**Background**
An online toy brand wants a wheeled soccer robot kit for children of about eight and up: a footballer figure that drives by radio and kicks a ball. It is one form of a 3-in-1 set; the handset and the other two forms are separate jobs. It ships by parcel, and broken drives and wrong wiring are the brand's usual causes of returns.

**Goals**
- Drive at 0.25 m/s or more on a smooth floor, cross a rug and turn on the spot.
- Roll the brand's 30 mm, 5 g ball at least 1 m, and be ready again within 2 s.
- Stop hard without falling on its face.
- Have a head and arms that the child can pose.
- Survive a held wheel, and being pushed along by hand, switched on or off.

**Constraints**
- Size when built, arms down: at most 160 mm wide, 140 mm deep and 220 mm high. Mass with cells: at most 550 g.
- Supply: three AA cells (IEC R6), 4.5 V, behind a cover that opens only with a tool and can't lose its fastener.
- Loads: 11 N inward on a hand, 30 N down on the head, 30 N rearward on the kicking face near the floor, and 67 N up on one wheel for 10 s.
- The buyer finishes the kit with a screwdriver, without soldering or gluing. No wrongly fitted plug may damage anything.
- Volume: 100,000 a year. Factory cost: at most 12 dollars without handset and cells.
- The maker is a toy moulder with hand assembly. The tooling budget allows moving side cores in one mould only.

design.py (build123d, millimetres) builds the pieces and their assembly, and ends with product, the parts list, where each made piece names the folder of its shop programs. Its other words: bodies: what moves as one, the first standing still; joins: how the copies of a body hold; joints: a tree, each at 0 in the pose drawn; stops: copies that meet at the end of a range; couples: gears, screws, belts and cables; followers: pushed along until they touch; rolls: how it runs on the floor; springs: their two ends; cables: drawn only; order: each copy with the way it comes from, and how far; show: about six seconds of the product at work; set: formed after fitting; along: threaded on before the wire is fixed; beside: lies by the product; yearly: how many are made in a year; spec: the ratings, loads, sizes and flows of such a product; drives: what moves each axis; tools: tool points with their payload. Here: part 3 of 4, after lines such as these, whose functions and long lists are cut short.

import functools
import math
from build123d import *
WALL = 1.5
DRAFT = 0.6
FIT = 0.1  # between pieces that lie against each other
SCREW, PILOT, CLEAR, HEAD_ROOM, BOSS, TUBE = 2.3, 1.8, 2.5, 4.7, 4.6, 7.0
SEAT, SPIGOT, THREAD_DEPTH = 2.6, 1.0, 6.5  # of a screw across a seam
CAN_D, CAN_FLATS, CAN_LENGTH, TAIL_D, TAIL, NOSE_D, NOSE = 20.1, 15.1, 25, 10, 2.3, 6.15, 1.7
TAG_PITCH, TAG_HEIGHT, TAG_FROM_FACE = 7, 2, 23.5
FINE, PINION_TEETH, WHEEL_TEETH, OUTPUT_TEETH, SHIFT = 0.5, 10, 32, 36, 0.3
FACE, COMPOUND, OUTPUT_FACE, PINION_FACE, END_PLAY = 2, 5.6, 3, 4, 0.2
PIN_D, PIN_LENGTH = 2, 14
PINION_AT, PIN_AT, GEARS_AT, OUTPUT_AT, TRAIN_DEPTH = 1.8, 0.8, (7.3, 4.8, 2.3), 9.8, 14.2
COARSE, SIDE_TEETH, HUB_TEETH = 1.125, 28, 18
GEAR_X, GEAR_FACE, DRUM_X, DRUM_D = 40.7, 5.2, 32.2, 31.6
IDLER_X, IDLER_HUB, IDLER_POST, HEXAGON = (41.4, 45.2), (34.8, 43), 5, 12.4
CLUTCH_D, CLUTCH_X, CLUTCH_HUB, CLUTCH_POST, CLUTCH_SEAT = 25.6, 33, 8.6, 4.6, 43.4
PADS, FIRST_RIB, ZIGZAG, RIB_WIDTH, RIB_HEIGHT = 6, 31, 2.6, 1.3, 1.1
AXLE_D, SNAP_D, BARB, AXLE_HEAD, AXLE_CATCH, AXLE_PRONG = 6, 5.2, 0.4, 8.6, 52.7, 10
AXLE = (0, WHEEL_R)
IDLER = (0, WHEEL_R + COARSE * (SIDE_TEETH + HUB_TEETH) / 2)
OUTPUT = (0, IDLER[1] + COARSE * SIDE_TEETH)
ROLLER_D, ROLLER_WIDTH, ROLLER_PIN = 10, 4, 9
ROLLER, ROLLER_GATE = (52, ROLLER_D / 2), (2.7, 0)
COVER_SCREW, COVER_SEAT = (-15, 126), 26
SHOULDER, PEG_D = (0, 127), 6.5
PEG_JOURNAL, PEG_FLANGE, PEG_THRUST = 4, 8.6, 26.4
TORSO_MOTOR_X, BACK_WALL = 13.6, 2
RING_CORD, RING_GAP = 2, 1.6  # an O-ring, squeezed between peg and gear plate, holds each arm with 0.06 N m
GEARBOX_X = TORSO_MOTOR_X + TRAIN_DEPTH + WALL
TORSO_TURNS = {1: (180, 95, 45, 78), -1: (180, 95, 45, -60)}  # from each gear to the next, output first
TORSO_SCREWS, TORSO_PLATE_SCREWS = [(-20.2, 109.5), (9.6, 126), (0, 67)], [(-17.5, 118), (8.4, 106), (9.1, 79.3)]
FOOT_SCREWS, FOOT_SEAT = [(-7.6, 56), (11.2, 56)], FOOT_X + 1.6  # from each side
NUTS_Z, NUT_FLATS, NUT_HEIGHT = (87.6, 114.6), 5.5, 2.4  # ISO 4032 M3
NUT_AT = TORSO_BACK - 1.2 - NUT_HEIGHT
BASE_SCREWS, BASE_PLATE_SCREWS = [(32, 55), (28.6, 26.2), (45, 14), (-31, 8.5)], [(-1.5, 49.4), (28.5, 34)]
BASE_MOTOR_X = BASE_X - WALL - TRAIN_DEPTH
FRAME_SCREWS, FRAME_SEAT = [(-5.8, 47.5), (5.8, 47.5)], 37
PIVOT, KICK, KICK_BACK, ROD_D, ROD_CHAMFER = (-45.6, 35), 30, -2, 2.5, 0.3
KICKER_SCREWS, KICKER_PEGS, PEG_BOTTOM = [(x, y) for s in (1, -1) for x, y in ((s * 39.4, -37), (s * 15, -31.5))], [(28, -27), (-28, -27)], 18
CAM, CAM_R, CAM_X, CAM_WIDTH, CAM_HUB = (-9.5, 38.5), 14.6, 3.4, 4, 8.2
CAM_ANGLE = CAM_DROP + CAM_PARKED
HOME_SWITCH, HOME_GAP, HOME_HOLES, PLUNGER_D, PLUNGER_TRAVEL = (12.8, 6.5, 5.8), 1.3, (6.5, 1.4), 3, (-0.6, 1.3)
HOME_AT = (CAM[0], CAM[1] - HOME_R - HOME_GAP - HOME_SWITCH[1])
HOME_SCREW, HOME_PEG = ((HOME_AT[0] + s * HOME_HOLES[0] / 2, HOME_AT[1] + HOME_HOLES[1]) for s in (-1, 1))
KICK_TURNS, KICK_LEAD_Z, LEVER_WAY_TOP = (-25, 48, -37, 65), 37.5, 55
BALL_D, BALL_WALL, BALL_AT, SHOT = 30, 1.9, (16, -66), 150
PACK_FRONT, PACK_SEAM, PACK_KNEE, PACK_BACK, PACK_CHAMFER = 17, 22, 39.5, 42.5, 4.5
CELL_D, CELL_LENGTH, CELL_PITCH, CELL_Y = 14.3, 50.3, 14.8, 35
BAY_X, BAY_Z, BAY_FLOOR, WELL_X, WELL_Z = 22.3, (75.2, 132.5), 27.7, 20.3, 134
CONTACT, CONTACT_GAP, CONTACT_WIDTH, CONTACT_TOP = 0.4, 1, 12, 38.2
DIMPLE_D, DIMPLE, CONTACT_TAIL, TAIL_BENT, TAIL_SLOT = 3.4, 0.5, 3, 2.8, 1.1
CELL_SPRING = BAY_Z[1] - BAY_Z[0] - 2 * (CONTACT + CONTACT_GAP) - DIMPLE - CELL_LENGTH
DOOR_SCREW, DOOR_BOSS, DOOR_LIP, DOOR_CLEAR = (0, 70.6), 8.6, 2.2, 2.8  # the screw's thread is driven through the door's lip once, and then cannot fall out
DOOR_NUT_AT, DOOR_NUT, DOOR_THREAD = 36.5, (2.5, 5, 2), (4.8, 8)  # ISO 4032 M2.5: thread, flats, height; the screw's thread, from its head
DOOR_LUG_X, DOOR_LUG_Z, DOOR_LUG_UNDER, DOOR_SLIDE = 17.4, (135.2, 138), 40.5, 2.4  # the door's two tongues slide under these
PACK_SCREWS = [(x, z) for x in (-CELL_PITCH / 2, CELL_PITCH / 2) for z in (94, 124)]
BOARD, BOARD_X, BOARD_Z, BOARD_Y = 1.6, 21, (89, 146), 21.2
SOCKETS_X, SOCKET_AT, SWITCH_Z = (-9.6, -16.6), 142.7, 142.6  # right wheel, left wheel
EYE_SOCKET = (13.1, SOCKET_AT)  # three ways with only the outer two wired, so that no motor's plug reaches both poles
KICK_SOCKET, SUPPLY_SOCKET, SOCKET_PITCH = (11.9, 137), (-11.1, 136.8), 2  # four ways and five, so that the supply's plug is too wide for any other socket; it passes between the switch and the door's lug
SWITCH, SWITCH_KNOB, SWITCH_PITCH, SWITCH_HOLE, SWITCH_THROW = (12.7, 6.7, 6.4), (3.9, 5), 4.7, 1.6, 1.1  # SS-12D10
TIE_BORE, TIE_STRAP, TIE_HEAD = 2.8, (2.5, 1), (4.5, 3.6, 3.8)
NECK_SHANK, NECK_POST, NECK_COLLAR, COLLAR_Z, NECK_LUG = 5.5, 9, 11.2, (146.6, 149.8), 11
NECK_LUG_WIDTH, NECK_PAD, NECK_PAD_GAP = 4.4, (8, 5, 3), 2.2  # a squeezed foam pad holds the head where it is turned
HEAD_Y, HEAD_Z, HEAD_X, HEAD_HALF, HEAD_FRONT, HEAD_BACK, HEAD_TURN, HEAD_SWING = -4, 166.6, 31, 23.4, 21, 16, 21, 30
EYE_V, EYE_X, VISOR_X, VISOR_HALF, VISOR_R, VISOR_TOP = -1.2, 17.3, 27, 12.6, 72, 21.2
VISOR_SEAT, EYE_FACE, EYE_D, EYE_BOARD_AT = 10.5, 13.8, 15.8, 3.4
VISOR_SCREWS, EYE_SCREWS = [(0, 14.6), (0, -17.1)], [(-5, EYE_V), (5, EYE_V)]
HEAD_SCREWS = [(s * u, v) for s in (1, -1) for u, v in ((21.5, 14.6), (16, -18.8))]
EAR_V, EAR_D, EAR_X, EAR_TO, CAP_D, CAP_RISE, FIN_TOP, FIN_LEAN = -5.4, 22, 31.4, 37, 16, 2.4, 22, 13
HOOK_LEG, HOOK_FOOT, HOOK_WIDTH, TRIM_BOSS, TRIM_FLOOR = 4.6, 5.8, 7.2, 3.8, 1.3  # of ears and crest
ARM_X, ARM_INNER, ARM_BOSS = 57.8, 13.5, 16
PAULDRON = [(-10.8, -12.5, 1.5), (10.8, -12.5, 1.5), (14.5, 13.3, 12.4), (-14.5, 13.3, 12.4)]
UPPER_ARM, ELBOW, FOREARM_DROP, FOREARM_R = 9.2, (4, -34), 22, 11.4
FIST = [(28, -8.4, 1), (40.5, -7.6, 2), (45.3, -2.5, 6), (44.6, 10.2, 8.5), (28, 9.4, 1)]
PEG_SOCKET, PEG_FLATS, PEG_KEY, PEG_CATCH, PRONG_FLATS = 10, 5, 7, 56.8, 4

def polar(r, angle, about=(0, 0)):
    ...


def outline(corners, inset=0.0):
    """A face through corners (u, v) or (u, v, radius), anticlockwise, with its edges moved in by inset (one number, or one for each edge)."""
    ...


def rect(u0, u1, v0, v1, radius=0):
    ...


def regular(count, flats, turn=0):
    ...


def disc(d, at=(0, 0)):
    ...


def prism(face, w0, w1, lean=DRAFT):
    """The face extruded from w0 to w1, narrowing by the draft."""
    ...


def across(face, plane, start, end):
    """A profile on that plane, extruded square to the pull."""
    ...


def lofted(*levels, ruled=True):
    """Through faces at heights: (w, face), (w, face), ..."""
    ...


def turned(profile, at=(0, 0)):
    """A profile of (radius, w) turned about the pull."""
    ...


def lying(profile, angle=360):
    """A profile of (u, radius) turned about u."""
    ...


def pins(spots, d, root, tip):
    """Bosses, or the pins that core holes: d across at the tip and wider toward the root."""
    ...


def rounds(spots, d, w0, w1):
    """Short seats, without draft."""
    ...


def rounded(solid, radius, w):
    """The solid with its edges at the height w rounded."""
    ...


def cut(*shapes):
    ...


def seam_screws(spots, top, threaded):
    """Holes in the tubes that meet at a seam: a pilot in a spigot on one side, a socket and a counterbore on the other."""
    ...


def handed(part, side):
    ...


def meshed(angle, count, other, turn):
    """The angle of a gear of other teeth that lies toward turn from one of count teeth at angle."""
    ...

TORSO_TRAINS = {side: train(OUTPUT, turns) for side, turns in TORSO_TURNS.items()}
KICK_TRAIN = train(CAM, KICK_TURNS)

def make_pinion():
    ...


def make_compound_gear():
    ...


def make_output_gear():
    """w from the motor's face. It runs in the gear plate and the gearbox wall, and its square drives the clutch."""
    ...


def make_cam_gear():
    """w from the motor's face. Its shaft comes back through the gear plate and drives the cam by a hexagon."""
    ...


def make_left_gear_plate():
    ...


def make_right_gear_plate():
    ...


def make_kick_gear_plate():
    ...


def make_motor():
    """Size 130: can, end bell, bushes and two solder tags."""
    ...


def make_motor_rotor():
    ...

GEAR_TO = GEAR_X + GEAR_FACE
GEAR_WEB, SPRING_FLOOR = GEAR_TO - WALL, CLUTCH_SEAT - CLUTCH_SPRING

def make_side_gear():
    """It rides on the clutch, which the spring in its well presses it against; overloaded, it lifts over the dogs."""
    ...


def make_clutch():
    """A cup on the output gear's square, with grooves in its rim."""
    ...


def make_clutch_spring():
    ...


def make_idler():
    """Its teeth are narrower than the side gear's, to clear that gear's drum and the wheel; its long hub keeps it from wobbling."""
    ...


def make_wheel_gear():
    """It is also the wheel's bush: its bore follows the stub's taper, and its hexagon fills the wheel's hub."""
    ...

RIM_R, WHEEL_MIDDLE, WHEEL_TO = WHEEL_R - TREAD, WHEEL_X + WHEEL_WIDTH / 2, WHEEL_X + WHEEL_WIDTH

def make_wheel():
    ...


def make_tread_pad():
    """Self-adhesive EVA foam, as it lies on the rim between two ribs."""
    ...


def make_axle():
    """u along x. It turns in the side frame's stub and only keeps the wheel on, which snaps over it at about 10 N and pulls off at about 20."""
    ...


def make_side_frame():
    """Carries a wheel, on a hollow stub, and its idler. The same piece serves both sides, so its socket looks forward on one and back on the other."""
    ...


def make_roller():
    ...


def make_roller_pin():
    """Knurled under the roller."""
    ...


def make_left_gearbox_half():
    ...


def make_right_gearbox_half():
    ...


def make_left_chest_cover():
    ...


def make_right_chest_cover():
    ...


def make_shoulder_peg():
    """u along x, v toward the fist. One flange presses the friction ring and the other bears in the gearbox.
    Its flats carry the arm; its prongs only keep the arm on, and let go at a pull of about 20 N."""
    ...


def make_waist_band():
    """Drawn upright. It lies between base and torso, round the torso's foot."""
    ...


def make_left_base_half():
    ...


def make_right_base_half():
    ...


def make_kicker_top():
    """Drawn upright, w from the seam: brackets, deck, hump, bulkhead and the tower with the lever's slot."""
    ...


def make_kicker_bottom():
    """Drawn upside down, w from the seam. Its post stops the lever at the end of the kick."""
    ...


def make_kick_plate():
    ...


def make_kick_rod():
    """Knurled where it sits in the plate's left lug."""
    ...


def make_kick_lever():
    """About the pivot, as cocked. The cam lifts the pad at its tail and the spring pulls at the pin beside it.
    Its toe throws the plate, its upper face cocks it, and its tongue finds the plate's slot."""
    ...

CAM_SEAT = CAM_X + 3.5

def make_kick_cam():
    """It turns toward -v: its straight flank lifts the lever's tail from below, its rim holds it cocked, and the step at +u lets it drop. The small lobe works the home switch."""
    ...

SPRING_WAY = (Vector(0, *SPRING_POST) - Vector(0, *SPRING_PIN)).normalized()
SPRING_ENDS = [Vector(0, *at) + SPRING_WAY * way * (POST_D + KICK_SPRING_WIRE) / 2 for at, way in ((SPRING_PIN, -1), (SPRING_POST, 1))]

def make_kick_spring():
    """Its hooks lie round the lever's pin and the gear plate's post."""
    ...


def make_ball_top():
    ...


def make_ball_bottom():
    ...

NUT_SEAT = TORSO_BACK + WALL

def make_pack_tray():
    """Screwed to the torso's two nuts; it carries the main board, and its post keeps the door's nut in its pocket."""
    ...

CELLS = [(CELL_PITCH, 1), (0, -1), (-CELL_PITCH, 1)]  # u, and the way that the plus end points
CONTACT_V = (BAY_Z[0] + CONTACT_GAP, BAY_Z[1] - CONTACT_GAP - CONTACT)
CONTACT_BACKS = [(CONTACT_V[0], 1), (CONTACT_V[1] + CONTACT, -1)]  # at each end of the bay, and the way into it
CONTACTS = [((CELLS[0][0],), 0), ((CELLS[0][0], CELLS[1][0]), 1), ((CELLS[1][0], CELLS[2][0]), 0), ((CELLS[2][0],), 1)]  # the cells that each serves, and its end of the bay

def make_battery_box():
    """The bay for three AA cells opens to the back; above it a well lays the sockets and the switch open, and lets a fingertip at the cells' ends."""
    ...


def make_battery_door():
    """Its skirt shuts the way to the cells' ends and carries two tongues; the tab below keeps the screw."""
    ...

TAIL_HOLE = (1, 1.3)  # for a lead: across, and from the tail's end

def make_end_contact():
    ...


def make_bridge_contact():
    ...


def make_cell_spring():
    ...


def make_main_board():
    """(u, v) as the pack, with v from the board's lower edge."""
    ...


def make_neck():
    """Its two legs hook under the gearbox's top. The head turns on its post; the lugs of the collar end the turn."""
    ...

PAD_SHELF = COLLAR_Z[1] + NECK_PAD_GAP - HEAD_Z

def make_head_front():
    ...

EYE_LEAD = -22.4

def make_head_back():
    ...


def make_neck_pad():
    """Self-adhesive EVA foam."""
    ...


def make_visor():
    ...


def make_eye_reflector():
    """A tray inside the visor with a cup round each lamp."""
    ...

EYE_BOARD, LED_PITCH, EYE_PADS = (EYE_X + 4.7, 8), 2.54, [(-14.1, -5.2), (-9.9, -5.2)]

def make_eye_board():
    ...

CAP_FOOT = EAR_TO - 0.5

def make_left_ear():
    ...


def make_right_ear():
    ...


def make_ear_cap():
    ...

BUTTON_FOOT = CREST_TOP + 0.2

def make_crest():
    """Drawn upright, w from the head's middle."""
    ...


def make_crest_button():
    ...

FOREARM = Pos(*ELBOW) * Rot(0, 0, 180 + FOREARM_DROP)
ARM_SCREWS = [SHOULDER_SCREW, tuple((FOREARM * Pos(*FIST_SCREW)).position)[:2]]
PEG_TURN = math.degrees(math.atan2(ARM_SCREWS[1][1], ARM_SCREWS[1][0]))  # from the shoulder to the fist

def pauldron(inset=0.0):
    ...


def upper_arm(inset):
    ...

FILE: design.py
def arm_half(outer):
    """One rigid shape from shoulder to fist; the inner half takes the peg and the screws' heads."""
    r, key_floor, catch = FOREARM_R, ARM_BOSS - PEG_KEY - 0.5, ARM_X - PEG_CATCH + FIT
    with BuildPart() as part:
        add(pauldron() if outer else rounded(prism(outline(PAULDRON), 0, ARM_INNER, 3), 1.5, ARM_INNER))
        add(upper_arm(0))
        add(FOREARM * lying(outline([(-12.4, 0), (-11.2, 6, 6), (-6.4, r - 1.2), (-5.6, r - 1.2), (-5.1, r), (-3.4, r), (-2.9, r - 0.5), (-2.4, r), (24.4, r, 0.8), (25, r - 1.1), (26.1, r - 1.15), (26.5, r - 0.55), (27.5, r - 0.6), (27.9, r - 1.3, 0.6),
                                     (28.6, r - 2.7), (32, r - 4.4), (32.4, 0)][::-1]), 180))
        add(FOREARM * lofted((0, outline(FIST)), (6.2, outline(FIST, 0.6)), (8.8, outline(FIST, 2.6))))
        add(FOREARM * rounded(prism(outline([(27, -10.6, 1.2), (36.8, -10.6, 1.6), (37.6, -6, 1.2), (27, -6, 1.2)]), 0, 4.4, 5), 0.7, 4.4))  # thumb
        add(rounded(prism(rect(-4.8, 4.8, -29, -10.5, 3), 7.6, 10.6, 10), 0.8, 10.6))
        if outer:
            add(FOREARM * rounded(prism(outline([(26, -5, 1), (37, -4.4, 3), (39, 7, 1.5), (26, 7, 1)]), 6.4, 10.2, 10), 0.8, 10.2))  # guard over the back of the hand
            cut(FOREARM * prism(outline([(29.4, -3.2, 0.6), (35.4, -2.9, 1.6), (36.8, 5.2, 0.6), (29.4, 5.2, 0.6)]), 11, 9.8, 10))  # leaves a raised border
            add(FOREARM * prism(rect(37.4, 39.6, 2, 7.4, 0.6), 6.8, 11.2, 5))
            cut(prism(rect(-4.4, 4.4, -9.6, 9, 4), 14, 5, 1) - prism(rect(-3.6, 3.6, -8.8, 8.2, 3.2), 4, 15, 1) - Pos(0, 0, -0.45) * pauldron())
            cut(FOREARM * prism(rect(-2, 24, -6, 6), 13, r - 0.55, 0))  # flat for the sticker
        else:
            add(pins([(0, 0)], PEG_SOCKET, ARM_INNER - 1, ARM_BOSS))
            cut(FOREARM * prism(rect(-7, 26, -6, 6), 13, r - 0.7, 0))  # flat that clears the side gear
        cut([prism(rect(-2, 2, v - 0.8, v + 0.8), 11, 9.6, 8) for v in (-14.4 - 2.4 * k for k in range(6))])  # ladder
        with BuildPart(mode=Mode.SUBTRACT):  # the room inside
            add(pauldron(1.6) if outer else lofted((-1, outline(PAULDRON, WALL - 0.05)), (ARM_INNER - WALL, outline(PAULDRON, WALL + 0.65))))
            add(upper_arm(WALL))
            add(prism(rect(-3, 3, -27.5, -9, 1.5), 5, 8.3, 10))
            add(FOREARM * lying([(-10.5, 0), (-9.4, 5), (-5, r - 2.7), (-1.5, r - 1.9), (23.4, r - 1.9), (27.4, r - 3.6), (31, r - 6), (31.4, 0)]))
            add(FOREARM * lofted((-1, outline(FIST, 1.4)), (5.6, outline(FIST, 2)), (7.3, outline(FIST, 3.3))))
            add(FOREARM * prism(rect(28.4, 35.4, -9.2, -5), -1, 2.9, 5))
            cut(pins(ARM_SCREWS, BOSS + 0.1 if outer else TUBE, ARM_INNER, 0))
            if not outer:
                cut(pins([(0, 0)], PEG_SOCKET, ARM_INNER, key_floor - WALL), pins([(0, 0)], SNAP_D + 2.8, ARM_INNER, catch))
        seam_screws(ARM_SCREWS, ARM_BOSS + 1, outer)
        if not outer:
            for d, across_flats, floor in ((PEG_D, PEG_FLATS, key_floor), (SNAP_D, PRONG_FLATS, catch - FIT)):
                cut(prism(Rot(0, 0, PEG_TURN) * (disc(d + FIT) & rect(-4, 4, -(across_flats + FIT) / 2, (across_flats + FIT) / 2)).face(), floor, ARM_BOSS + 1, -0.55))
    return part.part


def arm(outer, side):
    return handed(arm_half(outer), side if outer else -side)


def make_left_outer_arm():
    return arm(True, 1)


def make_left_inner_arm():
    return arm(False, 1)


def make_right_outer_arm():
    return arm(True, -1)


def make_right_inner_arm():
    return arm(False, -1)


# ---------------------------------------------------------------- bought pieces


def tapping_screw(length, head=4.4):
    with BuildPart() as part:
        add(turned([(0, -length), (0.23, -length), (SCREW / 2, 1.84 - length), (SCREW / 2, 0), (head / 2, 0), (head / 2, 0.6), (2.2, 0.62), (2.2, 1.1), (1.45, 1.9), (0, 1.9)]
                   if head > 4.4 else [(0, -length), (0.23, -length), (SCREW / 2, 1.84 - length), (SCREW / 2, 0), (head / 2, 0), (head / 2, 1.1), (1.45, 1.9), (0, 1.9)]))
        with Locations((0, 0, 1.9)):
            Box(2.2, 0.5, 2, mode=Mode.SUBTRACT)
            Box(0.5, 2.2, 2, mode=Mode.SUBTRACT)
    return part.part


def make_pack_screw():
    """ISO 7045 M3 x 6."""
    with BuildPart() as part:
        add(turned([(0, -6), (1.15, -6), (1.5, -5.64), (1.5, 0), (2.8, 0), (2.8, 1.08), (1.6, 2.4), (0, 2.4)]))
    return part.part


def make_door_screw():
    """Captive M2.5 x 8: a pan head, a neck that slides in the door's lip, and a short thread."""
    r = DOOR_NUT[0] / 2
    with BuildPart() as part:
        add(turned([(0, -DOOR_THREAD[1]), (r - 0.3, -DOOR_THREAD[1]), (r, 0.3 - DOOR_THREAD[1]), (r, -DOOR_THREAD[0]), (r - 0.3, -DOOR_THREAD[0]), (r - 0.3, 0), (2.5, 0), (2.5, 0.9), (1.45, 2.1), (0, 2.1)]))
        with Locations((0, 0, 2.1)):
            Box(2.2, 0.5, 2, mode=Mode.SUBTRACT)
            Box(0.5, 2.2, 2, mode=Mode.SUBTRACT)
    return part.part


def make_nut(thread=3, flats=NUT_FLATS, height=NUT_HEIGHT):
    """ISO 4032."""
    with BuildPart() as part:
        extrude(regular(6, flats, 30), height, dir=(0, 0, 1))
        cut(rounds([(0, 0)], thread, -1, 3))
    return part.part


def make_gear_pin():
    """ISO 2338."""
    with BuildPart() as part:
        Cylinder(PIN_D / 2, PIN_LENGTH, align=(Align.CENTER, Align.CENTER, Align.MIN))
        chamfer(part.edges().filter_by(GeomType.CIRCLE), 0.2)
    return part.part


def make_friction_ring():
    with BuildPart() as part:
        Torus((PEG_JOURNAL + RING_CORD) / 2, RING_CORD / 2)
    return part.part


def make_cell():
    """IEC R6."""
    r = CELL_D / 2
    with BuildPart() as part:
        add(turned([(0, 0), (r - 0.4, 0), (r, 0.5), (r, 48.6), (r - 0.4, 49.1), (2.55, 49.1), (2.55, CELL_LENGTH), (0, CELL_LENGTH)]))
    return part.part


def make_led():
    with BuildPart() as part:
        add(turned(outline([(0, 0), (2.9, 0), (2.9, 1), (2.5, 1), (2.5, 8.6, 2.4), (0, 8.6)])))
        with Locations((LED_PITCH / 2, 0, -2), (-LED_PITCH / 2, 0, -2)):
            Box(0.5, 0.5, 4)
    return part.part


def make_socket(ways=2):
    """JST PH, keyed by the slot in its wall, drawn without its pins"""
    half = (ways - 1) * SOCKET_PITCH / 2
    with BuildPart() as part:
        add(prism(rect(-half - 1.95, half + 1.95, -2.25, 2.25), 0, 6, 0))
        cut(prism(rect(-half - 1.45, half + 1.45, -1.75, 1.75), 1.3, 6, 0), prism(rect(0.45 - half, half - 0.45, 0, 3), 2, 6, 0))
    return part.part


def make_plug(ways=2):
    """JST PHR."""
    half = (ways - 1) * SOCKET_PITCH / 2
    with BuildPart() as part:
        add([prism(rect(-half - 1.46, half + 1.46, -1.76, 1.76), 1.3, 6, 0), prism(rect(-half - 1.9, half + 1.9, -2.25, 2.25), 6, 8.2, 0), prism(rect(0.5 - half, half - 0.5, 0, 2.2), 2.5, 6, 0)])
    return part.part


PLUNGER_FLANGE, HOME_TAGS = (3.6, 4.4), (1.8, 4.6)  # v in the home switch


def make_home_switch():
    """v from its foot, w from the face that it is screwed to; two solder tags at its end."""
    (length, height, width), (low, high) = HOME_SWITCH, PLUNGER_FLANGE
    with BuildPart() as part:
        add(prism(rect(-length / 2, length / 2, 0, height), -width, 0, 0))
        add([prism(rect(length / 2, length / 2 + 3, v - 0.6, v + 0.6), -width / 2 - 0.2, -width / 2 + 0.2, 0) for v in HOME_TAGS])
        cut(rounds([(s * HOME_HOLES[0] / 2, HOME_HOLES[1]) for s in (1, -1)], SCREW + FIT, -width, 0))
        cut(prism(rect(-2.05, 2.05, low + PLUNGER_TRAVEL[0], high + PLUNGER_TRAVEL[1]), -width / 2 - 2.05, -width / 2 + 2.05, 0))
        cut(across(disc(PLUNGER_D + FIT, (0, -width / 2)), Plane.XZ, -height, -high))
    return part.part


def make_home_plunger():
    """As the cam's lobe presses it; the switch's own spring returns it."""
    (_, height, width), (low, high), r = HOME_SWITCH, PLUNGER_FLANGE, PLUNGER_D / 2
    with BuildPart() as part:
        add(prism(rect(-2, 2, low, high), -width / 2 - 2, -width / 2 + 2, 0))
        add(Pos(0, 0, -width / 2) * Rot(0, 0, 90) * lying(outline([(high, 0), (height + HOME_GAP, 0), (height + HOME_GAP, r, r - FIT), (high, r)])))
    return part.part


def make_switch():
    """SS-12D10, drawn without its three pins"""
    (length, width, height), knob = SWITCH, SWITCH_KNOB[0] / 2
    with BuildPart() as part:
        add(prism(rect(-length / 2, length / 2, -width / 2, width / 2), 0, height, 0))
        cut(prism(rect(-SWITCH_THROW - knob - 0.02, SWITCH_THROW + knob + 0.02, -knob - 0.05, knob + 0.05), 3, height, 0), prism(rect(-SWITCH_THROW - 4, SWITCH_THROW + 4, -2.7, 2.7), 3, height - 0.6, 0))
    return part.part


def make_switch_slider():
    knob = SWITCH_KNOB[0] / 2
    with BuildPart() as part:
        add([prism(rect(-knob, knob, -knob, knob), 4, SWITCH[2] + SWITCH_KNOB[1], 0), prism(rect(-3.9, 3.9, -2.66, 2.66), 3.02, SWITCH[2] - 0.62, 0)])
    return part.part


def make_cable_tie():
    """Drawn tight round its leads and cut short; its head points along +v."""
    (width, thick), (head_u, head_v, head_w) = TIE_STRAP, TIE_HEAD
    with BuildPart() as part:
        add(rounds([(0, 0)], TIE_BORE + 2 * thick, -width / 2, width / 2))
        add(prism(rect(-head_u / 2, head_u / 2, TIE_BORE / 2 + 0.2, TIE_BORE / 2 + 0.2 + head_v, 0.5), -head_w / 2, head_w / 2, 0))
        cut(rounds([(0, 0)], TIE_BORE, -width, width))
    return part.part


# ---------------------------------------------------------------- places

SIDES = (1, -1)  # the robot's left, then its right
SIDE, FRONT, BACK = Plane.YZ.location, Plane.XZ.location, Plane((0, 0, 0), (-1, 0, 0), (0, 1, 0)).location
HEAD = Pos(0, HEAD_Y, HEAD_Z) * Rot(0, 0, HEAD_TURN)
FACE_OF_HEAD, EARS = HEAD * FRONT, HEAD * Plane((0, 0, EAR_V), (0, 0, 1), (1, 0, 0)).location
TURNED_OVER = Rot(180, 0, 0)
WHEEL_ANGLES = {1: -5, -1: 6}
BOARD_TOP = BOARD_Y + BOARD


def beside(side, at, x=0.0, angle=0.0):
    """A place on that side with w pointing outward."""
    return SIDE * Pos(*at, side * x) * Rot(0, 0, angle) * Rot(90 - 90 * side, 0, 0)


def lying_at(side, at, angle=0.0):
    return Pos(0, *at) * Rot(angle, 0, 0) * Rot(0, 90 - 90 * side, 0)


def in_mesh(angle, turns):
    """The angles of a train's gears, output first."""
    angles = [angle]
    for count, turn in zip((OUTPUT_TEETH, WHEEL_TEETH, WHEEL_TEETH, WHEEL_TEETH), turns):
        angles.append(meshed(angles[-1], count, PINION_TEETH, turn))
    return angles


IDLER_ANGLES = {s: meshed(WHEEL_ANGLES[s], HUB_TEETH, SIDE_TEETH, 90) for s in SIDES}
SIDE_GEAR_ANGLES = {s: meshed(IDLER_ANGLES[s], SIDE_TEETH, SIDE_TEETH, 90) for s in SIDES}
# Each train: its side, its motor's face, its axes, the angles of its gears, the turn of its motor
TRAINS = [*((s, TORSO_MOTOR_X, TORSO_TRAINS[s], in_mesh(SIDE_GEAR_ANGLES[s], TORSO_TURNS[s]), 90 + 90 * s) for s in SIDES), (1, BASE_MOTOR_X, KICK_TRAIN, in_mesh(CAM_ANGLE, KICK_TURNS), 180)]
WHEEL_TIE, KICK_TIE, EYE_TIE = Vector(0, 7, 79.4), Vector(0, 33.2, 37), (EYE_LEAD, -13.5, -0.8)  # each inside its notch, which it cannot pass
CONTACT_PLACES = [BACK * Pos(sum(us) / len(us), CONTACT_BACKS[end][0], BAY_FLOOR) * Rot(0, 0, 180 - 180 * end) * Rot(90, 0, 0) for us, end in CONTACTS]
CELL_ENDS = {1: CONTACT_V[0] + CONTACT, -1: CONTACT_V[1]}

if __name__ == "__main__":
    short_screw, screw, long_screw, flange_screw = tapping_screw(6), tapping_screw(8), tapping_screw(12), tapping_screw(6, 7)
    pin, pinion, compound_gear, output_gear, motor, rotor = make_gear_pin(), make_pinion(), make_compound_gear(), make_output_gear(), make_motor(), make_motor_rotor()
    side_gear, idler, wheel_gear, wheel, pad, axle = make_side_gear(), make_idler(), make_wheel_gear(), make_wheel(), make_tread_pad(), make_axle()

    side_frame, roller, peg, ear_cap, nut, pack_screw = make_side_frame(), make_roller(), make_shoulder_peg(), make_ear_cap(), make_nut(), make_pack_screw()
    cell, cell_spring, end_contact, bridge_contact, socket, plug, led = make_cell(), make_cell_spring(), make_end_contact(), make_bridge_contact(), make_socket(), make_plug(), make_led()
    clutch, clutch_spring, clutch_screw = make_clutch(), make_clutch_spring(), tapping_screw(14, 7)
    assembly = Compound(children=[
        SIDE * make_left_base_half(),  # Left base half-1
        SIDE * make_right_base_half(),  # Right base half-1
        *[beside(-1, at, SEAT) * screw for at in BASE_SCREWS],  # Base screw
        SIDE * make_left_gearbox_half(),  # Left gearbox half-1
        SIDE * make_right_gearbox_half(),  # Right gearbox half-1
        *[beside(-1, at, SEAT) * screw for at in TORSO_SCREWS],  # Gearbox screw
        SIDE * Pos(0, 0, TORSO_MOTOR_X) * make_left_gear_plate(),  # Left gear plate-1
        SIDE * Pos(0, 0, -TORSO_MOTOR_X) * make_right_gear_plate(),  # Right gear plate-1
        SIDE * Pos(0, 0, BASE_MOTOR_X) * make_kick_gear_plate(),  # Kick gear plate-1
        *[beside(-s, at, -x) * screw for (s, x, *_), spots in zip(TRAINS, (TORSO_PLATE_SCREWS, TORSO_PLATE_SCREWS, BASE_PLATE_SCREWS)) for at in spots],  # Plate screw
        *[beside(s, spots[4], x, turn) * motor for s, x, spots, _, turn in TRAINS],  # Motor
        *[beside(s, spots[4], x) * rotor for s, x, spots, *_ in TRAINS],  # Motor rotor
        *[beside(s, spots[4], x + PINION_AT, angles[4]) * pinion for s, x, spots, angles, _ in TRAINS],  # Pinion
        *[beside(s, at, x + PIN_AT) * pin for s, x, spots, *_ in TRAINS for at in spots[1:4]],  # Gear pin
        *[beside(s, spots[k], x + GEARS_AT[k - 1], angles[k]) * compound_gear for s, x, spots, angles, _ in TRAINS for k in (1, 2, 3)],  # Compound gear
        *[beside(s, OUTPUT, TORSO_MOTOR_X, SIDE_GEAR_ANGLES[s]) * output_gear for s in SIDES],  # Output gear
        SIDE * make_left_chest_cover(),  # Left chest cover-1
        SIDE * make_right_chest_cover(),  # Right chest cover-1
        *[beside(s, COVER_SCREW, COVER_SEAT) * screw for s in SIDES],  # Cover screw
        *[beside(s, OUTPUT, 0, SIDE_GEAR_ANGLES[s]) * side_gear for s in SIDES],  # Side gear
        *[beside(s, OUTPUT, 0, SIDE_GEAR_ANGLES[s]) * clutch for s in SIDES],  # Clutch
        *[beside(s, OUTPUT, SPRING_FLOOR) * clutch_spring for s in SIDES],  # Clutch spring
        *[beside(s, OUTPUT, CLUTCH_SEAT) * clutch_screw for s in SIDES],  # Side gear screw
        make_waist_band(),  # Waist band-1
        *[beside(s, at, FOOT_SEAT) * screw for s in SIDES for at in FOOT_SCREWS],  # Foot screw
        *[Rot(0, 0, 90 - 90 * s) * SIDE * side_frame for s in SIDES],  # Side frame
        *[beside(s, at, FRAME_SEAT) * short_screw for s in SIDES for at in FRAME_SCREWS],  # Frame screw
        *[beside(s, IDLER, 0, IDLER_ANGLES[s]) * idler for s in SIDES],  # Idler
        *[beside(s, IDLER, IDLER_HUB[1] + END_PLAY) * flange_screw for s in SIDES],  # Idler screw
        *[lying_at(s, AXLE, 90) * axle for s in SIDES],  # Axle
        *[beside(s, AXLE, 0, WHEEL_ANGLES[s]) * wheel_gear for s in SIDES],  # Wheel gear
        *[beside(s, AXLE, 0, WHEEL_ANGLES[s]) * wheel for s in SIDES],  # Wheel
        *[beside(s, AXLE, WHEEL_MIDDLE, WHEEL_ANGLES[s]) * Rot(0, 0, FIRST_RIB + 360 * k / PADS) * pad for s in SIDES for k in range(PADS)],  # Tread pad
        beside(1, ROLLER) * make_roller_pin(),  # Roller pin-1
        beside(1, ROLLER, -ROLLER_WIDTH / 2) * roller,  # Roller-1
        beside(1, CAM, BASE_MOTOR_X, CAM_ANGLE) * make_cam_gear(),  # Cam gear-1
        beside(1, CAM, 0, CAM_ANGLE) * make_kick_cam(),  # Kick cam-1
        beside(-1, CAM, -CAM_SEAT) * screw,  # Cam screw-1
        beside(1, HOME_AT, BASE_MOTOR_X) * make_home_switch(),  # Home switch-1
        beside(1, HOME_AT, BASE_MOTOR_X) * make_home_plunger(),  # Home plunger-1
        beside(-1, HOME_SCREW, HOME_SWITCH[2] - BASE_MOTOR_X) * long_screw,  # Home screw-1
        Pos(0, 0, PIVOT[1]) * make_kicker_top(),  # Kicker top-1
        Pos(0, 0, PIVOT[1]) * make_kicker_bottom(),  # Kicker bottom-1
        *[Pos(*at, PIVOT[1] - SEAT) * TURNED_OVER * screw for at in KICKER_SCREWS],  # Kicker screw
        Pos(0, *PIVOT) * FRONT * make_kick_plate(),  # Kick plate-1
        beside(1, PIVOT) * make_kick_lever(),  # Kick lever-1
        beside(1, PIVOT) * make_kick_rod(),  # Kick rod-1
        Plane(SPRING_ENDS[0], z_dir=SPRING_WAY).location * make_kick_spring(),  # Kick spring-1
        *[lying_at(s, SHOULDER, PEG_TURN) * peg for s in SIDES],  # Shoulder peg
        *[beside(s, SHOULDER, TORSO_MOTOR_X + WALL + RING_GAP / 2) * make_friction_ring() for s in SIDES],  # Friction ring
        SIDE * Pos(*SHOULDER, ARM_X) * make_left_inner_arm(),  # Left inner arm-1
        SIDE * Pos(*SHOULDER, ARM_X) * make_left_outer_arm(),  # Left outer arm-1
        SIDE * Pos(*SHOULDER, -ARM_X) * make_right_inner_arm(),  # Right inner arm-1
        SIDE * Pos(*SHOULDER, -ARM_X) * make_right_outer_arm(),  # Right outer arm-1
        *[beside(-s, (u + SHOULDER[0], v + SHOULDER[1]), SEAT - ARM_X) * screw for s in SIDES for u, v in ARM_SCREWS],  # Arm screw
        Pos(0, HEAD_Y) * FRONT * make_neck(),  # Neck-1
        FACE_OF_HEAD * make_head_front(),  # Head front-1
        FACE_OF_HEAD * make_head_back(),  # Head back-1
        HEAD * Pos(0, 0, PAD_SHELF) * Rot(-DRAFT, 0, 0) * Pos(0, 0, -NECK_PAD[2]) * make_neck_pad(),  # Neck pad-1
        *[FACE_OF_HEAD * Pos(*at, -SEAT) * TURNED_OVER * screw for at in HEAD_SCREWS],  # Head screw
        FACE_OF_HEAD * make_visor(),  # Visor-1
        FACE_OF_HEAD * make_eye_reflector(),  # Eye reflector-1
        *[FACE_OF_HEAD * Pos(*at, VISOR_SEAT - 2.7) * TURNED_OVER * screw for at in VISOR_SCREWS],  # Visor screw
        FACE_OF_HEAD * Pos(0, EYE_V, EYE_BOARD_AT) * make_eye_board(),  # Eye board-1
        *[FACE_OF_HEAD * Pos(s * EYE_X, EYE_V, EYE_BOARD_AT + BOARD) * led for s in SIDES],  # Eye LED
        *[FACE_OF_HEAD * Pos(*at, EYE_BOARD_AT) * TURNED_OVER * screw for at in EYE_SCREWS],  # Eye screw
        EARS * make_left_ear(),  # Left ear-1
        EARS * make_right_ear(),  # Right ear-1
        *[EARS * Rot(90 - 90 * s, 0, 0) * ear_cap for s in SIDES],  # Ear cap
        HEAD * make_crest(),  # Crest-1
        HEAD * make_crest_button(),  # Crest button-1
        *[place * Pos(0, 0, foot - TRIM_BOSS - TRIM_FLOOR) * TURNED_OVER * short_screw for place, foot in ((EARS, CAP_FOOT), (EARS * TURNED_OVER, CAP_FOOT), (HEAD, BUTTON_FOOT))],  # Trim screw
        *[BACK * Pos(0, z, NUT_AT) * nut for z in NUTS_Z],  # Pack nut
        BACK * make_pack_tray(),  # Pack tray-1
        *[BACK * Pos(0, z, NUT_SEAT) * pack_screw for z in NUTS_Z],  # Pack screw
        BACK * Pos(0, BOARD_Z[0], BOARD_Y) * make_main_board(),  # Main board-1
        *[BACK * Pos(u, SOCKET_AT, BOARD_TOP) * socket for u in SOCKETS_X],  # Socket
        *[BACK * Pos(u, SOCKET_AT, BOARD_TOP) * plug for u in SOCKETS_X],  # Plug
        BACK * Pos(*EYE_SOCKET, BOARD_TOP) * make_socket(3),  # Eye socket-1
        BACK * Pos(*EYE_SOCKET, BOARD_TOP) * make_plug(3),  # Eye plug-1
        BACK * Pos(*KICK_SOCKET, BOARD_TOP) * make_socket(4),  # Kick socket-1
        BACK * Pos(*KICK_SOCKET, BOARD_TOP) * make_plug(4),  # Kick plug-1
        BACK * Pos(*SUPPLY_SOCKET, BOARD_TOP) * make_socket(5),  # Supply socket-1
        BACK * Pos(*SUPPLY_SOCKET, BOARD_TOP) * make_plug(5),  # Supply plug-1
        BACK * Pos(0, SWITCH_Z, BOARD_TOP) * make_switch(),  # Switch-1
        BACK * Pos(-SWITCH_THROW, SWITCH_Z, BOARD_TOP) * make_switch_slider(),  # Switch slider-1
        BACK * make_battery_box(),  # Battery box-1
        *[BACK * Pos(*at, BAY_FLOOR) * long_screw for at in PACK_SCREWS],  # Box screw
        *[place * end_contact for place in CONTACT_PLACES[::3]],  # End contact
        *[place * bridge_contact for place in CONTACT_PLACES[1:3]],  # Bridge contact
        *[BACK * Pos(u, CELL_ENDS[way], CELL_Y) * Rot(-90 * way, 0, 0) * cell_spring for u, way in CELLS],  # Cell spring
        *[BACK * Pos(u, CELL_ENDS[way] + way * CELL_SPRING, CELL_Y) * Rot(-90 * way, 0, 0) * cell for u, way in CELLS],  # Cell
        BACK * make_battery_door(),  # Battery door-1
        BACK * Pos(*DOOR_SCREW, DOOR_NUT_AT) * make_nut(*DOOR_NUT),  # Door nut-1
        BACK * Pos(*DOOR_SCREW, PACK_BACK + WALL - FIT) * make_door_screw(),  # Door screw-1
        *[place * make_cable_tie() for place in (Pos(WHEEL_TIE) * FRONT, Pos(KICK_TIE) * FRONT * TURNED_OVER, FACE_OF_HEAD * Pos(*EYE_TIE) * Rot(-90, 0, 0))],  # Cable tie
        Pos(*BALL_AT, BALL_D / 2) * make_ball_top(),  # Ball top-1
        Pos(*BALL_AT, BALL_D / 2) * TURNED_OVER * make_ball_bottom(),  # Ball bottom-1
    ])


# ---------------------------------------------------------------- product

BLUE, ORANGE, BLACK, WHITE, GREEN = "#7fd0e4 plastic", "#ff7a1e plastic", "#1d1d20 plastic", "white plastic", "#9bd835 plastic"
ABS, POM, PC = "ABS", "acetal (POM)", "PC"
MADE = [
    (ABS, BLUE, "Left base half, Right base half, Side frame, Kicker top, Kicker bottom, Left chest cover, Right chest cover, Neck, Head front, Head back"),
    (ABS, ORANGE, "Left gearbox half, Right gearbox half, Waist band, Wheel, Kick plate, Pack tray, Battery box, Battery door, Ear cap, Crest button"),
    (ABS, BLACK, "Left inner arm, Left outer arm, Right inner arm, Right outer arm, Left ear, Right ear, Crest"),
    (ABS, WHITE, "Left gear plate, Right gear plate, Kick gear plate, Ball top, Ball bottom"),
    (ABS, "#12a5e6 plastic", "Eye reflector"),
    (POM, WHITE, "Pinion, Compound gear, Output gear, Cam gear, Kick cam, Clutch"),
    (POM, ORANGE, "Side gear, Idler, Wheel gear, Shoulder peg"),
    (POM, BLUE, "Axle, Roller"),
    (POM, GREEN, "Kick lever"),
    (PC, "#0a96e0 clear plastic", "Visor"),
    ("foam", "black foam", "Tread pad, Neck pad"),
    ("cold-heading steel C10C", "nickel", "Kick rod, Roller pin"),
    ("spring steel", "zinc steel", "Kick spring, Clutch spring"),
    ("spring steel", "nickel", "Cell spring"),
    ("brass C260", "nickel", "End contact, Bridge contact"),
    ("FR4", "green plastic", "Main board, Eye board"),
]
MOTOR_NAME, SWITCH_NAME = "brushed DC motor, size 130, 4.5 V 0.6 A stalled, 8600 rpm, knurled shaft 8 long, 100 nF across its tags", "slide switch SS-12D10, 2 A"
HOME_NAME = "detector switch 12.8 x 6.5 x 5.8, sprung plunger, closes after 0.7 of 1.9 travel, 0.4 N, 0.1 A"
BOUGHT = {
    **{f"{name} screw": {"bought": "TAPPING 2.3x8"} for name in ("Base", "Gearbox", "Plate", "Foot", "Cam", "Kicker", "Arm", "Head", "Visor", "Cover", "Eye")},
    **{f"{name} screw": {"bought": "TAPPING 2.3x6"} for name in ("Frame", "Trim")},
    **{f"{name} screw": {"bought": "TAPPING 2.3x12"} for name in ("Box", "Home")},
    **{f"{name} screw": {"bought": f"washer-head tapping screw 2.3 x {length}, flange 7", "material": "steel", "finish": "zinc steel", "grams": grams,
                         "threads": [{"male": True, "d": SCREW, "pitch": -1.035, "from": [0, 0, 0], "to": [0, 0, -length]}]} for name, length, grams in (("Idler", 6, 0.5), ("Side gear", 14, 0.7))},
    "Door screw": {"bought": "captive pan head screw M2.5 x 8, neck 1.9", "material": "steel", "finish": "nickel", "grams": 0.5,
                   "threads": [{"male": True, "d": DOOR_NUT[0], "pitch": 0.45, "from": [0, 0, -DOOR_THREAD[0]], "to": [0, 0, -DOOR_THREAD[1]]}]},
    "Door nut": {"bought": "ISO4032 M2.5"},
    "Pack screw": {"bought": "ISO7045 M3x6"},
    "Pack nut": {"bought": "ISO4032 M3"},
    "Gear pin": {"bought": f"ISO2338 {PIN_D}x{PIN_LENGTH}"},
    "Motor": {"bought": MOTOR_NAME, "material": "steel", "finish": "zinc steel", "grams": 16.7},
    "Motor rotor": {"bought": MOTOR_NAME, "material": "steel", "finish": "steel", "grams": 0.8},
    "Friction ring": {"bought": f"ORING {PEG_JOURNAL}x{RING_CORD}"},
    "Cable tie": {"bought": "cable tie 2.5 x 100", "material": "PA6", "finish": WHITE, "grams": 0.1},
    "Cell": {"bought": "CELL AA", "grams": 23},
    "Eye LED": {"bought": "LED 5", "finish": "clear"},
    "Socket": {"bought": "socket JST B2B-PH-K, 2 pins, 2 A", "material": "PA6", "finish": WHITE, "grams": 0.2},
    "Plug": {"bought": "plug JST PHR-2, 2 pins, 2 A", "material": "PA6", "finish": WHITE, "grams": 0.15},
    "Eye socket": {"bought": "socket JST B3B-PH-K, 3 pins, 2 A", "material": "PA6", "finish": WHITE, "grams": 0.25},
    "Eye plug": {"bought": "plug JST PHR-3, 3 ways with 2 pins, 2 A", "material": "PA6", "finish": WHITE, "grams": 0.2},
    "Kick socket": {"bought": "socket JST B4B-PH-K, 4 pins, 2 A", "material": "PA6", "finish": WHITE, "grams": 0.3},
    "Kick plug": {"bought": "plug JST PHR-4, 4 pins, 2 A", "material": "PA6", "finish": WHITE, "grams": 0.25},
    "Supply socket": {"bought": "socket JST B5B-PH-K, 5 pins, 2 A", "material": "PA6", "finish": WHITE, "grams": 0.35},
    "Supply plug": {"bought": "plug JST PHR-5, 5 ways with 2 pins, 2 A", "material": "PA6", "finish": WHITE, "grams": 0.25},
    "Home switch": {"bought": HOME_NAME, "material": "PA6", "finish": BLACK, "grams": 0.5},
    "Home plunger": {"bought": HOME_NAME, "material": "acetal (POM)", "finish": WHITE, "grams": 0.05},
    "Switch": {"bought": SWITCH_NAME, "material": "steel", "finish": "nickel", "grams": 1.3},
    "Switch slider": {"bought": SWITCH_NAME, "material": "PA6", "finish": BLACK, "grams": 0.1},
}

X, Y, Z = Vector(1, 0, 0), Vector(0, 1, 0), Vector(0, 0, 1)
FORWARD = (HEAD * Pos(0, -1, 0)).position - HEAD.position  # where the head looks
NAMES = ("left", "right", "kick")
REDUCTION = (WHEEL_TEETH / PINION_TEETH) ** 3 * OUTPUT_TEETH / PINION_TEETH
MOTOR_STALL, MOTOR_RPM = 0.0015, 8600  # N m and free speed at 4.5 V
GEARING, OPEN_GEARING = 0.62, 0.85  # what the four fine stages and the two open ones pass on


def copies(name, first, last=None):
    return [f"{name}-{k}" for k in range(first, (last or first) + 1)]


def hinge(name, at, x, **more):
    return {"name": name, "type": "hinge", "on": "frame", "moves": name, "at": [x, *at], "axis": [1, 0, 0], **more}


def drive(joint, motor, ratio, passed):
    peak = MOTOR_STALL * ratio * passed
    return {"joint": joint, "by": [f"Motor-{motor}", f"Motor rotor-{motor}"], "rated": round(0.4 * peak, 3), "peak": round(peak, 3), "speed": round(6 * MOTOR_RPM / ratio)}


bodies, joints, couples, joins = {"frame": []}, [], [], []
for n, (name, (s, face, spots, *_)) in enumerate(zip(NAMES, TRAINS), 1):
    if name == "kick":
        last, gear = "kick cam", "Cam gear-1"
        bodies[last] = [gear, "Kick cam-1", "Cam screw-1"]
    else:
        last, gear = f"{name} side gear", f"Output gear-{n}"
        bodies[f"{name} wheel"] = [f"Wheel-{n}", f"Wheel gear-{n}", f"Axle-{n}", *copies("Tread pad", PADS * (n - 1) + 1, PADS * n)]
        bodies[f"{name} idler"], bodies[last] = [f"Idler-{n}"], [gear, f"Clutch-{n}", f"Side gear-{n}", f"Clutch spring-{n}", f"Side gear screw-{n}"]
        bodies[f"{name} arm"] = [f"Shoulder peg-{n}", f"Friction ring-{n}", f"{name.title()} inner arm-1", f"{name.title()} outer arm-1", *copies("Arm screw", 2 * n - 1, 2 * n)]
        # An arm turns all round on its friction ring, so that no hand can break a stop.
        joints += [hinge(f"{name} wheel", AXLE, s * GEAR_TO), hinge(f"{name} idler", IDLER, s * GEAR_X),
                   {**hinge(f"{name} arm", SHOULDER, s * (GEARBOX_X - 2), holds_by=[f"Friction ring-{n}", f"{name.title()} gear plate-1"]), "name": f"{name} shoulder", "axis": [-1, 0, 0]}]
        couples += [{"follows": f"{name} idler", "drive": f"{name} wheel", "ratio": -HUB_TEETH / SIDE_TEETH, "between": [f"Idler-{n}", f"Wheel gear-{n}"]},
                    {"follows": last, "drive": f"{name} idler", "ratio": -1, "between": [f"Side gear-{n}", f"Idler-{n}"]}]
        joins += [[f"Axle-{n}", f"Wheel-{n}", "snap"], [f"Shoulder peg-{n}", f"{name.title()} inner arm-1", "snap"],
                  [f"Eye LED-{n}", "Eye board-1", "solder"], *([p, f"Wheel-{n}", "glue"] for p in bodies[f"{name} wheel"][3:])]
    joints.append(hinge(last, spots[0], s * (face + OUTPUT_AT)))
    for k, stage in enumerate(("third gear", "second gear", "first gear", "rotor"), 1):
        mine = f"Pinion-{n}" if stage == "rotor" else f"Compound gear-{3 * (n - 1) + k}"
        bodies[f"{name} {stage}"] = [mine, f"Motor rotor-{n}"] if stage == "rotor" else [mine]
        joints.append(hinge(f"{name} {stage}", spots[k], s * (face + (*GEARS_AT, 0)[k - 1])))
        couples.append({"follows": f"{name} {stage}", "drive": last, "ratio": -(OUTPUT_TEETH if k == 1 else WHEEL_TEETH) / PINION_TEETH, "between": [mine, gear]})
        last, gear = f"{name} {stage}", mine
    joins.append([f"Pinion-{n}", f"Motor rotor-{n}", "press"])

bodies["kick plate"] = ["Kick plate-1", "Kick lever-1", "Kick rod-1"]
bodies["roller"], bodies["home plunger"] = ["Roller pin-1", "Roller-1"], ["Home plunger-1"]
bodies["head"] = ["Head front-1", "Head back-1", "Neck pad-1", "Visor-1", "Eye reflector-1", "Eye board-1", "Left ear-1", "Right ear-1", "Crest-1", "Crest button-1",
                  *copies("Ear cap", 1, 2), *copies("Trim screw", 1, 3), "Cable tie-3", *copies("Eye LED", 1, 2), *copies("Head screw", 1, 4), *copies("Visor screw", 1, 2), *copies("Eye screw", 1, 2)]
bodies["switch"], bodies["ball"] = ["Switch slider-1"], ["Ball top-1", "Ball bottom-1"]
joints += [
    {**hinge("kick plate", PIVOT, 0, range=[KICK_BACK, KICK]), "name": "kick", "axis": [-1, 0, 0]},
    hinge("roller", ROLLER, 0),
    {"name": "home switch", "type": "slide", "on": "frame", "moves": "home plunger", "at": [BASE_MOTOR_X - HOME_SWITCH[2] / 2, HOME_AT[0], HOME_AT[1] + HOME_SWITCH[1]], "axis": [0, 0, 1], "range": list(PLUNGER_TRAVEL)},
    {"name": "ball", "type": "slide", "on": "frame", "moves": "ball", "at": [*BALL_AT, BALL_D / 2], "axis": [0, -1, 0], "range": [0, SHOT], "loose": True},
    {"name": "neck", "type": "hinge", "on": "frame", "moves": "head", "at": [0, HEAD_Y, COLLAR_Z[0] - 1], "axis": [0, 0, 1],
     "range": [-HEAD_SWING - HEAD_TURN, HEAD_SWING - HEAD_TURN], "holds_by": ["Neck pad-1", "Neck-1"]},
    {"name": "power switch", "type": "slide", "on": "frame", "moves": "switch", "at": [SWITCH_THROW, BOARD_TOP + 4, SWITCH_Z], "axis": [-1, 0, 0],
     "range": [0, 2 * SWITCH_THROW], "holds_by": ["Switch slider-1", "Switch-1"]},
]
SOCKETS, PLUGS = ([*copies(name, 1, 2), *(f"{use} {name.lower()}-1" for use in ("Eye", "Kick", "Supply"))] for name in ("Socket", "Plug"))
# The ball is welded by ultrasound. A plug is held by its socket's friction catch and pulls out by hand
joins += [["Neck pad-1", "Head back-1", "glue"], ["Kick rod-1", "Kick plate-1", "press"], ["Ball top-1", "Ball bottom-1", "weld"], ["Switch-1", "Main board-1", "solder"],
          *([s, "Main board-1", "solder"] for s in SOCKETS), *([p, s, "press"] for p, s in zip(PLUGS, SOCKETS)), ["Roller-1", "Roller pin-1", "press"],
          *([c, "Battery box-1", "stake"] for c in copies("End contact", 1, 2) + copies("Bridge contact", 1, 2)),
          ["Cell spring-1", "End contact-1", "solder"], ["Cell spring-2", "Bridge contact-1", "solder"], ["Cell spring-3", "Bridge contact-2", "solder"]]


def put(names, way=None, travel=40):
    return {"put": [names] if isinstance(names, str) else names, **({} if way is None else {"from": list(way), "travel": travel})}


def tie(n):
    return {"put": [f"Cable tie-{n}"], "in_place": "tied"}


def group(name, *steps):
    return {"group": name, "steps": list(steps)}


def train_steps(n, output, extra=(), on_plate=()):
    """Pins and gears go into the open housing; the gear plate, with motor and pinion on it, closes the train."""
    name, inward = NAMES[n - 1], X * -TRAINS[n - 1][0]
    return [put(copies("Gear pin", 3 * n - 2, 3 * n), inward), put(output, inward, 50), *(put(g, inward) for g in copies("Compound gear", 3 * n - 2, 3 * n)), *extra,
            group(f"{name} motor", put(f"{name.title()} gear plate-1"), put([f"Motor-{n}", f"Motor rotor-{n}"], inward), put(f"Pinion-{n}", -inward, 15), *on_plate),
            put(f"@{name} motor", inward, 50), put(copies("Plate screw", 3 * n - 2, min(3 * n, 8)), inward)]


def side_steps(n):
    """From the base outward: frame and axle, idler, wheel."""
    name, out = NAMES[n - 1], X * SIDES[n - 1]
    pads = [put(p, Vector(0, *polar(1, WHEEL_ANGLES[SIDES[n - 1]] + SIDES[n - 1] * (FIRST_RIB + 360 * (k + 0.5) / PADS))), 10) for k, p in enumerate(bodies[f"{name} wheel"][3:])]
    return [group(f"{name} side frame", put(f"Side frame-{n}"), put(f"Axle-{n}", -out, 30)), put(f"@{name} side frame", out, 25), put(copies("Frame screw", 2 * n - 1, 2 * n), out, 20),
            put(f"Idler-{n}", out, 20), put(f"Idler screw-{n}", out, 20), put(f"Wheel gear-{n}", out, 20), group(f"{name} wheel", put(f"Wheel-{n}"), *pads), put(f"@{name} wheel", out, 20)]


def arm_steps(n):
    name, out = NAMES[n - 1], X * SIDES[n - 1]
    return [group(f"{name} arm", put(f"{name.title()} inner arm-1"), put(f"{name.title()} outer arm-1", out, 20), put(copies("Arm screw", 2 * n - 1, 2 * n), -out, 25)), put(f"@{name} arm", out, 25)]


def ear_steps(n):
    name, out = NAMES[n - 1], Z.cross(FORWARD) * SIDES[n - 1]
    return [group(f"{name} ear", put(f"{name.title()} ear-1"), put(f"Ear cap-{n}", out, 10), put(f"Trim screw-{n}", -out, 15)), put(f"@{name} ear", -FORWARD, 25)]


order = [
    put("Left base half-1"), *train_steps(3, "Cam gear-1", on_plate=[put(["Home switch-1", "Home plunger-1"], -X, 15), put("Home screw-1", -X, 20)]), tie(2),
    group("kicker", put("Kicker bottom-1"), group("kick plate", put("Kick plate-1"), put("Kick lever-1", Y, 15), put("Kick rod-1", X, 95)), put("@kick plate", Z, 40),
          put("Kicker top-1", Z, 30), put(copies("Kicker screw", 1, 4), -Z, 20)),
    put("@kicker", -X, 95), {"put": ["Kick cam-1"], "path": [[-8, 0, 0], [0, 7, 0], [-60, 0, 0]]}, put("Cam screw-1", -X, 60), put("Kick spring-1", -X, 20),
    group("roller", put("Roller-1"), put("Roller pin-1", -X, 10)), put("@roller", -X, 15), put("Right base half-1", -X, 60), put(copies("Base screw", 1, 4), -X),
    group("torso", put("Left gearbox half-1"), *train_steps(1, "Output gear-1", [put("Shoulder peg-1", -X, 60), put("Friction ring-1", -X)]), put(copies("Pack nut", 1, 2), -X, 20), put("Neck-1", -X, 40), tie(1),
          group("right drive", put("Right gearbox half-1"), *train_steps(2, "Output gear-2", [put("Shoulder peg-2", X, 60), put("Friction ring-2", X)])), put("@right drive", -X, 50), put(copies("Gearbox screw", 1, 3), -X),
          put("Left chest cover-1", X, 55), put("Right chest cover-1", -X, 55), put("Cover screw-1", X, 20), put("Cover screw-2", -X, 20),
          *(put(f"{name}-{n}", X * s, 20) for n, s in enumerate(SIDES, 1) for name in ("Clutch", "Side gear", "Clutch spring", "Side gear screw")), put("Waist band-1", -Z, 25)),
    put("@torso", Z, 30), put(copies("Foot screw", 1, 2), X, 30), put(copies("Foot screw", 3, 4), -X, 30), *side_steps(1), *side_steps(2),
    group("face", put("Head front-1"), put("Visor-1", -FORWARD, 30),
          group("eyes", put("Eye reflector-1"), group("eye board", put("Eye board-1"), put(copies("Eye LED", 1, 2), FORWARD, 10)), put("@eye board", -FORWARD, 15), put(copies("Eye screw", 1, 2), -FORWARD, 15)),
          put("@eyes", -FORWARD, 30), put(copies("Visor screw", 1, 2), -FORWARD, 25), *ear_steps(1), *ear_steps(2),
          group("crest", put("Crest-1"), put("Crest button-1", Z, 10), put("Trim screw-3", -Z, 15)), put("@crest", -FORWARD, 35), tie(3)),
    put("@face", FORWARD, 40), group("back of head", put("Head back-1"), put("Neck pad-1", FORWARD, 15)), put("@back of head", -FORWARD, 30), put(copies("Head screw", 1, 4), -FORWARD, 25),
    put("Pack tray-1", Y, 20), put(copies("Pack screw", 1, 2), Y, 20),
    group("main board", put("Main board-1"), put(SOCKETS, Y, 10), put(["Switch-1", "Switch slider-1"], Y, 10)), put("@main board", Y, 20),
    group("battery box", put("Battery box-1"), *(step for spring, strip, way in (("Cell spring-1", "End contact-1", Z), ("Cell spring-2", "Bridge contact-1", -Z), ("Cell spring-3", "Bridge contact-2", Z))
                                                 for step in (group(strip, put(strip), put(spring, way, 10)), put(f"@{strip}", Y, 25))), put("End contact-2", Y, 25), put("Door nut-1", -Y, 20)),
    put("@battery box", Y, 25), put(copies("Box screw", 1, 4), Y, 30), put(PLUGS, Y, 20), put(copies("Cell", 1, 3), Y, 25),
    {"put": ["Battery door-1"], "path": [[0, 0, -DOOR_SLIDE], [0, 15, 0]]}, put("Door screw-1", Y, 15),
    *arm_steps(1), *arm_steps(2),
    group("ball", put("Ball bottom-1"), put("Ball top-1", Z, 10)), put("@ball", -Y, 30),
]

WIRE = 1.0


def lead(pole, *stations):
    """One core through stations of (body, point, direction)."""
    return {"d": WIRE, "finish": "#3a2f78 plastic" if pole > 0 else "black plastic", "through": [[body, list(Vector(point)), list(Vector(way).normalized())] for body, point, way in stations]}


def into_plug(u, pin, v=SOCKET_AT, top=PACK_BACK):
    """pin: how far the core lies from the plug's middle, toward pin 1."""
    return [("frame", (pin - u, top, v), -Y), ("frame", (pin - u, BOARD_TOP + 8.2, v), -Y)]


def tag(n, pole):
    s, face, spots, *_ = TRAINS[n]
    return Vector(s * (face - TAG_FROM_FACE), spots[4][0] + pole * TAG_PITCH / 2, spots[4][1] - CAN_FLATS / 2 - TAG_HEIGHT + 0.6)


def wheel_lead(n, pole):
    """Out of the torso's lower back edge, under the pack, and in a loop behind the left shoulder to its plug."""
    lane = (0.6 * pole - 1.2) if n == 0 else (0.6 * pole + 1.2)
    bundle = Vector(0.55 * (2 * n - 1), 0, 0.55 * pole * (1 - 2 * n))
    inside = [[(tag(0, pole), (1, -0.25, -0.1)), ((lane + 1, -9, 105.4), (0.5, -1, -0.5)), ((lane + 2, -12.8, 96), -Z), (Vector(0, -5, 82) + bundle, (0, 1, -0.7))],
              [(tag(1, pole), (-1, -0.3 - 0.3 * pole, -0.5)), ((2.6, -0.8 + 0.7 * pole, 82.6), (-0.7, 0.4, -0.8))]][n] + [(WHEEL_TIE + bundle, Y)]
    loop = [(Vector(0, 13.4, 76) + bundle, (0, 1, -0.7)), ((lane + 9, 21, 69), (1, 0.7, -0.6)), ((19, 32 - lane, 65), (1, 0.3, 0)), ((32 + lane, 41, 82), (0.1, 0.3, 1)), ((37 + lane, 49, 97 - lane), (0.6, 0.5, 0.8)),
            ((43 + lane, 55, 107), Z), ((35 + lane, 53, 118 + lane), (-1, -0.2, 0.9)), ((24 + lane, 51, 131 + lane), (-1, 0, 1.3))]
    return lead(pole, *(("frame", *station) for station in inside + loop), *into_plug(SOCKETS_X[1 - n], pole))


def kick_lead(pole, home=False):
    """Four cores, from the kick motor and the home switch, out of the base's back wall and up behind the door to one plug."""
    lane, layer = 0.55 * pole, 0.55 - 1.1 * home
    if home:
        end = Vector(BASE_MOTOR_X - HOME_SWITCH[2] / 2, HOME_AT[0] + HOME_SWITCH[0] / 2 + 2.4, HOME_AT[1] + HOME_TAGS[pole > 0])
        inside = [(end, (0, 1, 0.3)), ((11 + lane, 9, 32.2 + lane), (-0.3, 1, 0.2)), ((5 + lane, 21, 33.2), (-0.5, 1, 0.1)), ((lane + 0.8, 28, 34.4), (-0.3, 1, 0.4))]
    else:
        inside = [(tag(2, pole), (1, 0.5, -0.6)), ((lane - 1.5, 27.5, 35.6), (0.5, 1, 0.3))]
    x = lane + 1.1 - 2.2 * home
    outside = [(KICK_TIE + Vector(lane, 0, layer), (0, 1, 0.1)), ((lane, 37, KICK_LEAD_Z + layer), (0, 1, 0.2)), ((x - 8, 49, 62), Z), ((x - KICK_SOCKET[0], 50, 128), Z)]
    return lead(pole, *(("frame", *station) for station in inside + outside), *into_plug(KICK_SOCKET[0], pole + SOCKET_PITCH * (1 - 2 * home), KICK_SOCKET[1]))


def home_lead(pole):
    return kick_lead(pole, True)


def eye_lead(pole):
    """With slack for the head's whole turn."""
    at = lambda u, v, w: (FACE_OF_HEAD * Pos(u, v, w)).position
    u, v = EYE_PADS[pole > 0]
    inside = [("head", at(u, v + EYE_V, EYE_BOARD_AT), -FORWARD + FORWARD.cross(Z) * 0.6), ("head", at(EYE_LEAD + 0.6 * pole, *EYE_TIE[1:]), -Z), ("head", at(EYE_LEAD + 0.6 * pole, -22, -0.8), -Z)]
    outside = [((0.6 * pole - 27, 3, 139), (-0.6, 1, 0)), ((0.6 * pole - 34, 26, 134), Y), ((-24, 49 + 0.6 * pole, 142), X)]
    return lead(pole, *inside, *(("frame", *station) for station in outside), *into_plug(EYE_SOCKET[0], SOCKET_PITCH * pole))

def cell_lead(pole):
    """Soldered to a contact's tail while the box lies open; it comes up beside its socket, so the box lifts off with its leads."""
    start = (CONTACT_PLACES[3 if pole > 0 else 0] * Pos(0, -WALL - CONTACT, 2 * CONTACT + TAIL_BENT - TAIL_HOLE[1])).position
    v = SUPPLY_SOCKET[1] - 0.6 * pole
    under = [(start, (-1, -0.3, 0))] if pole > 0 else [(start, (0, -0.3, 1)), ((-13.5, 25.4, 98), (0.2, 0, 1)), ((1, 25.4, 116), (0.3, 0, 1)), ((3.6, 25.4, 128), Z)]
    way = [*under, ((2.9 + 0.6 * pole, 26.4, 135.6), (-0.1 * pole, 0.8, 0.6)), ((3.5 + 0.6 * pole, 33, v), (0.3, 1, 0))]
    return {**lead(pole, *(("frame", *station) for station in way), *into_plug(SUPPLY_SOCKET[0], 2 * SOCKET_PITCH * pole, SUPPLY_SOCKET[1], 34 + pole)), "finish": "red plastic" if pole > 0 else "black plastic"}


product = {
    "name": "Footballer robot kit",
    "yearly": 100000,
    "pieces": {**{name: {"folder": name.lower().replace(" ", "_"), "material": material, "finish": finish, **({"set": True} if name.endswith("contact") else {})}
                  for material, finish, names in MADE for name in names.split(", ")}, **BOUGHT},
    "bodies": bodies,
    "joins": joins,
    "joints": joints,
    "couples": couples,
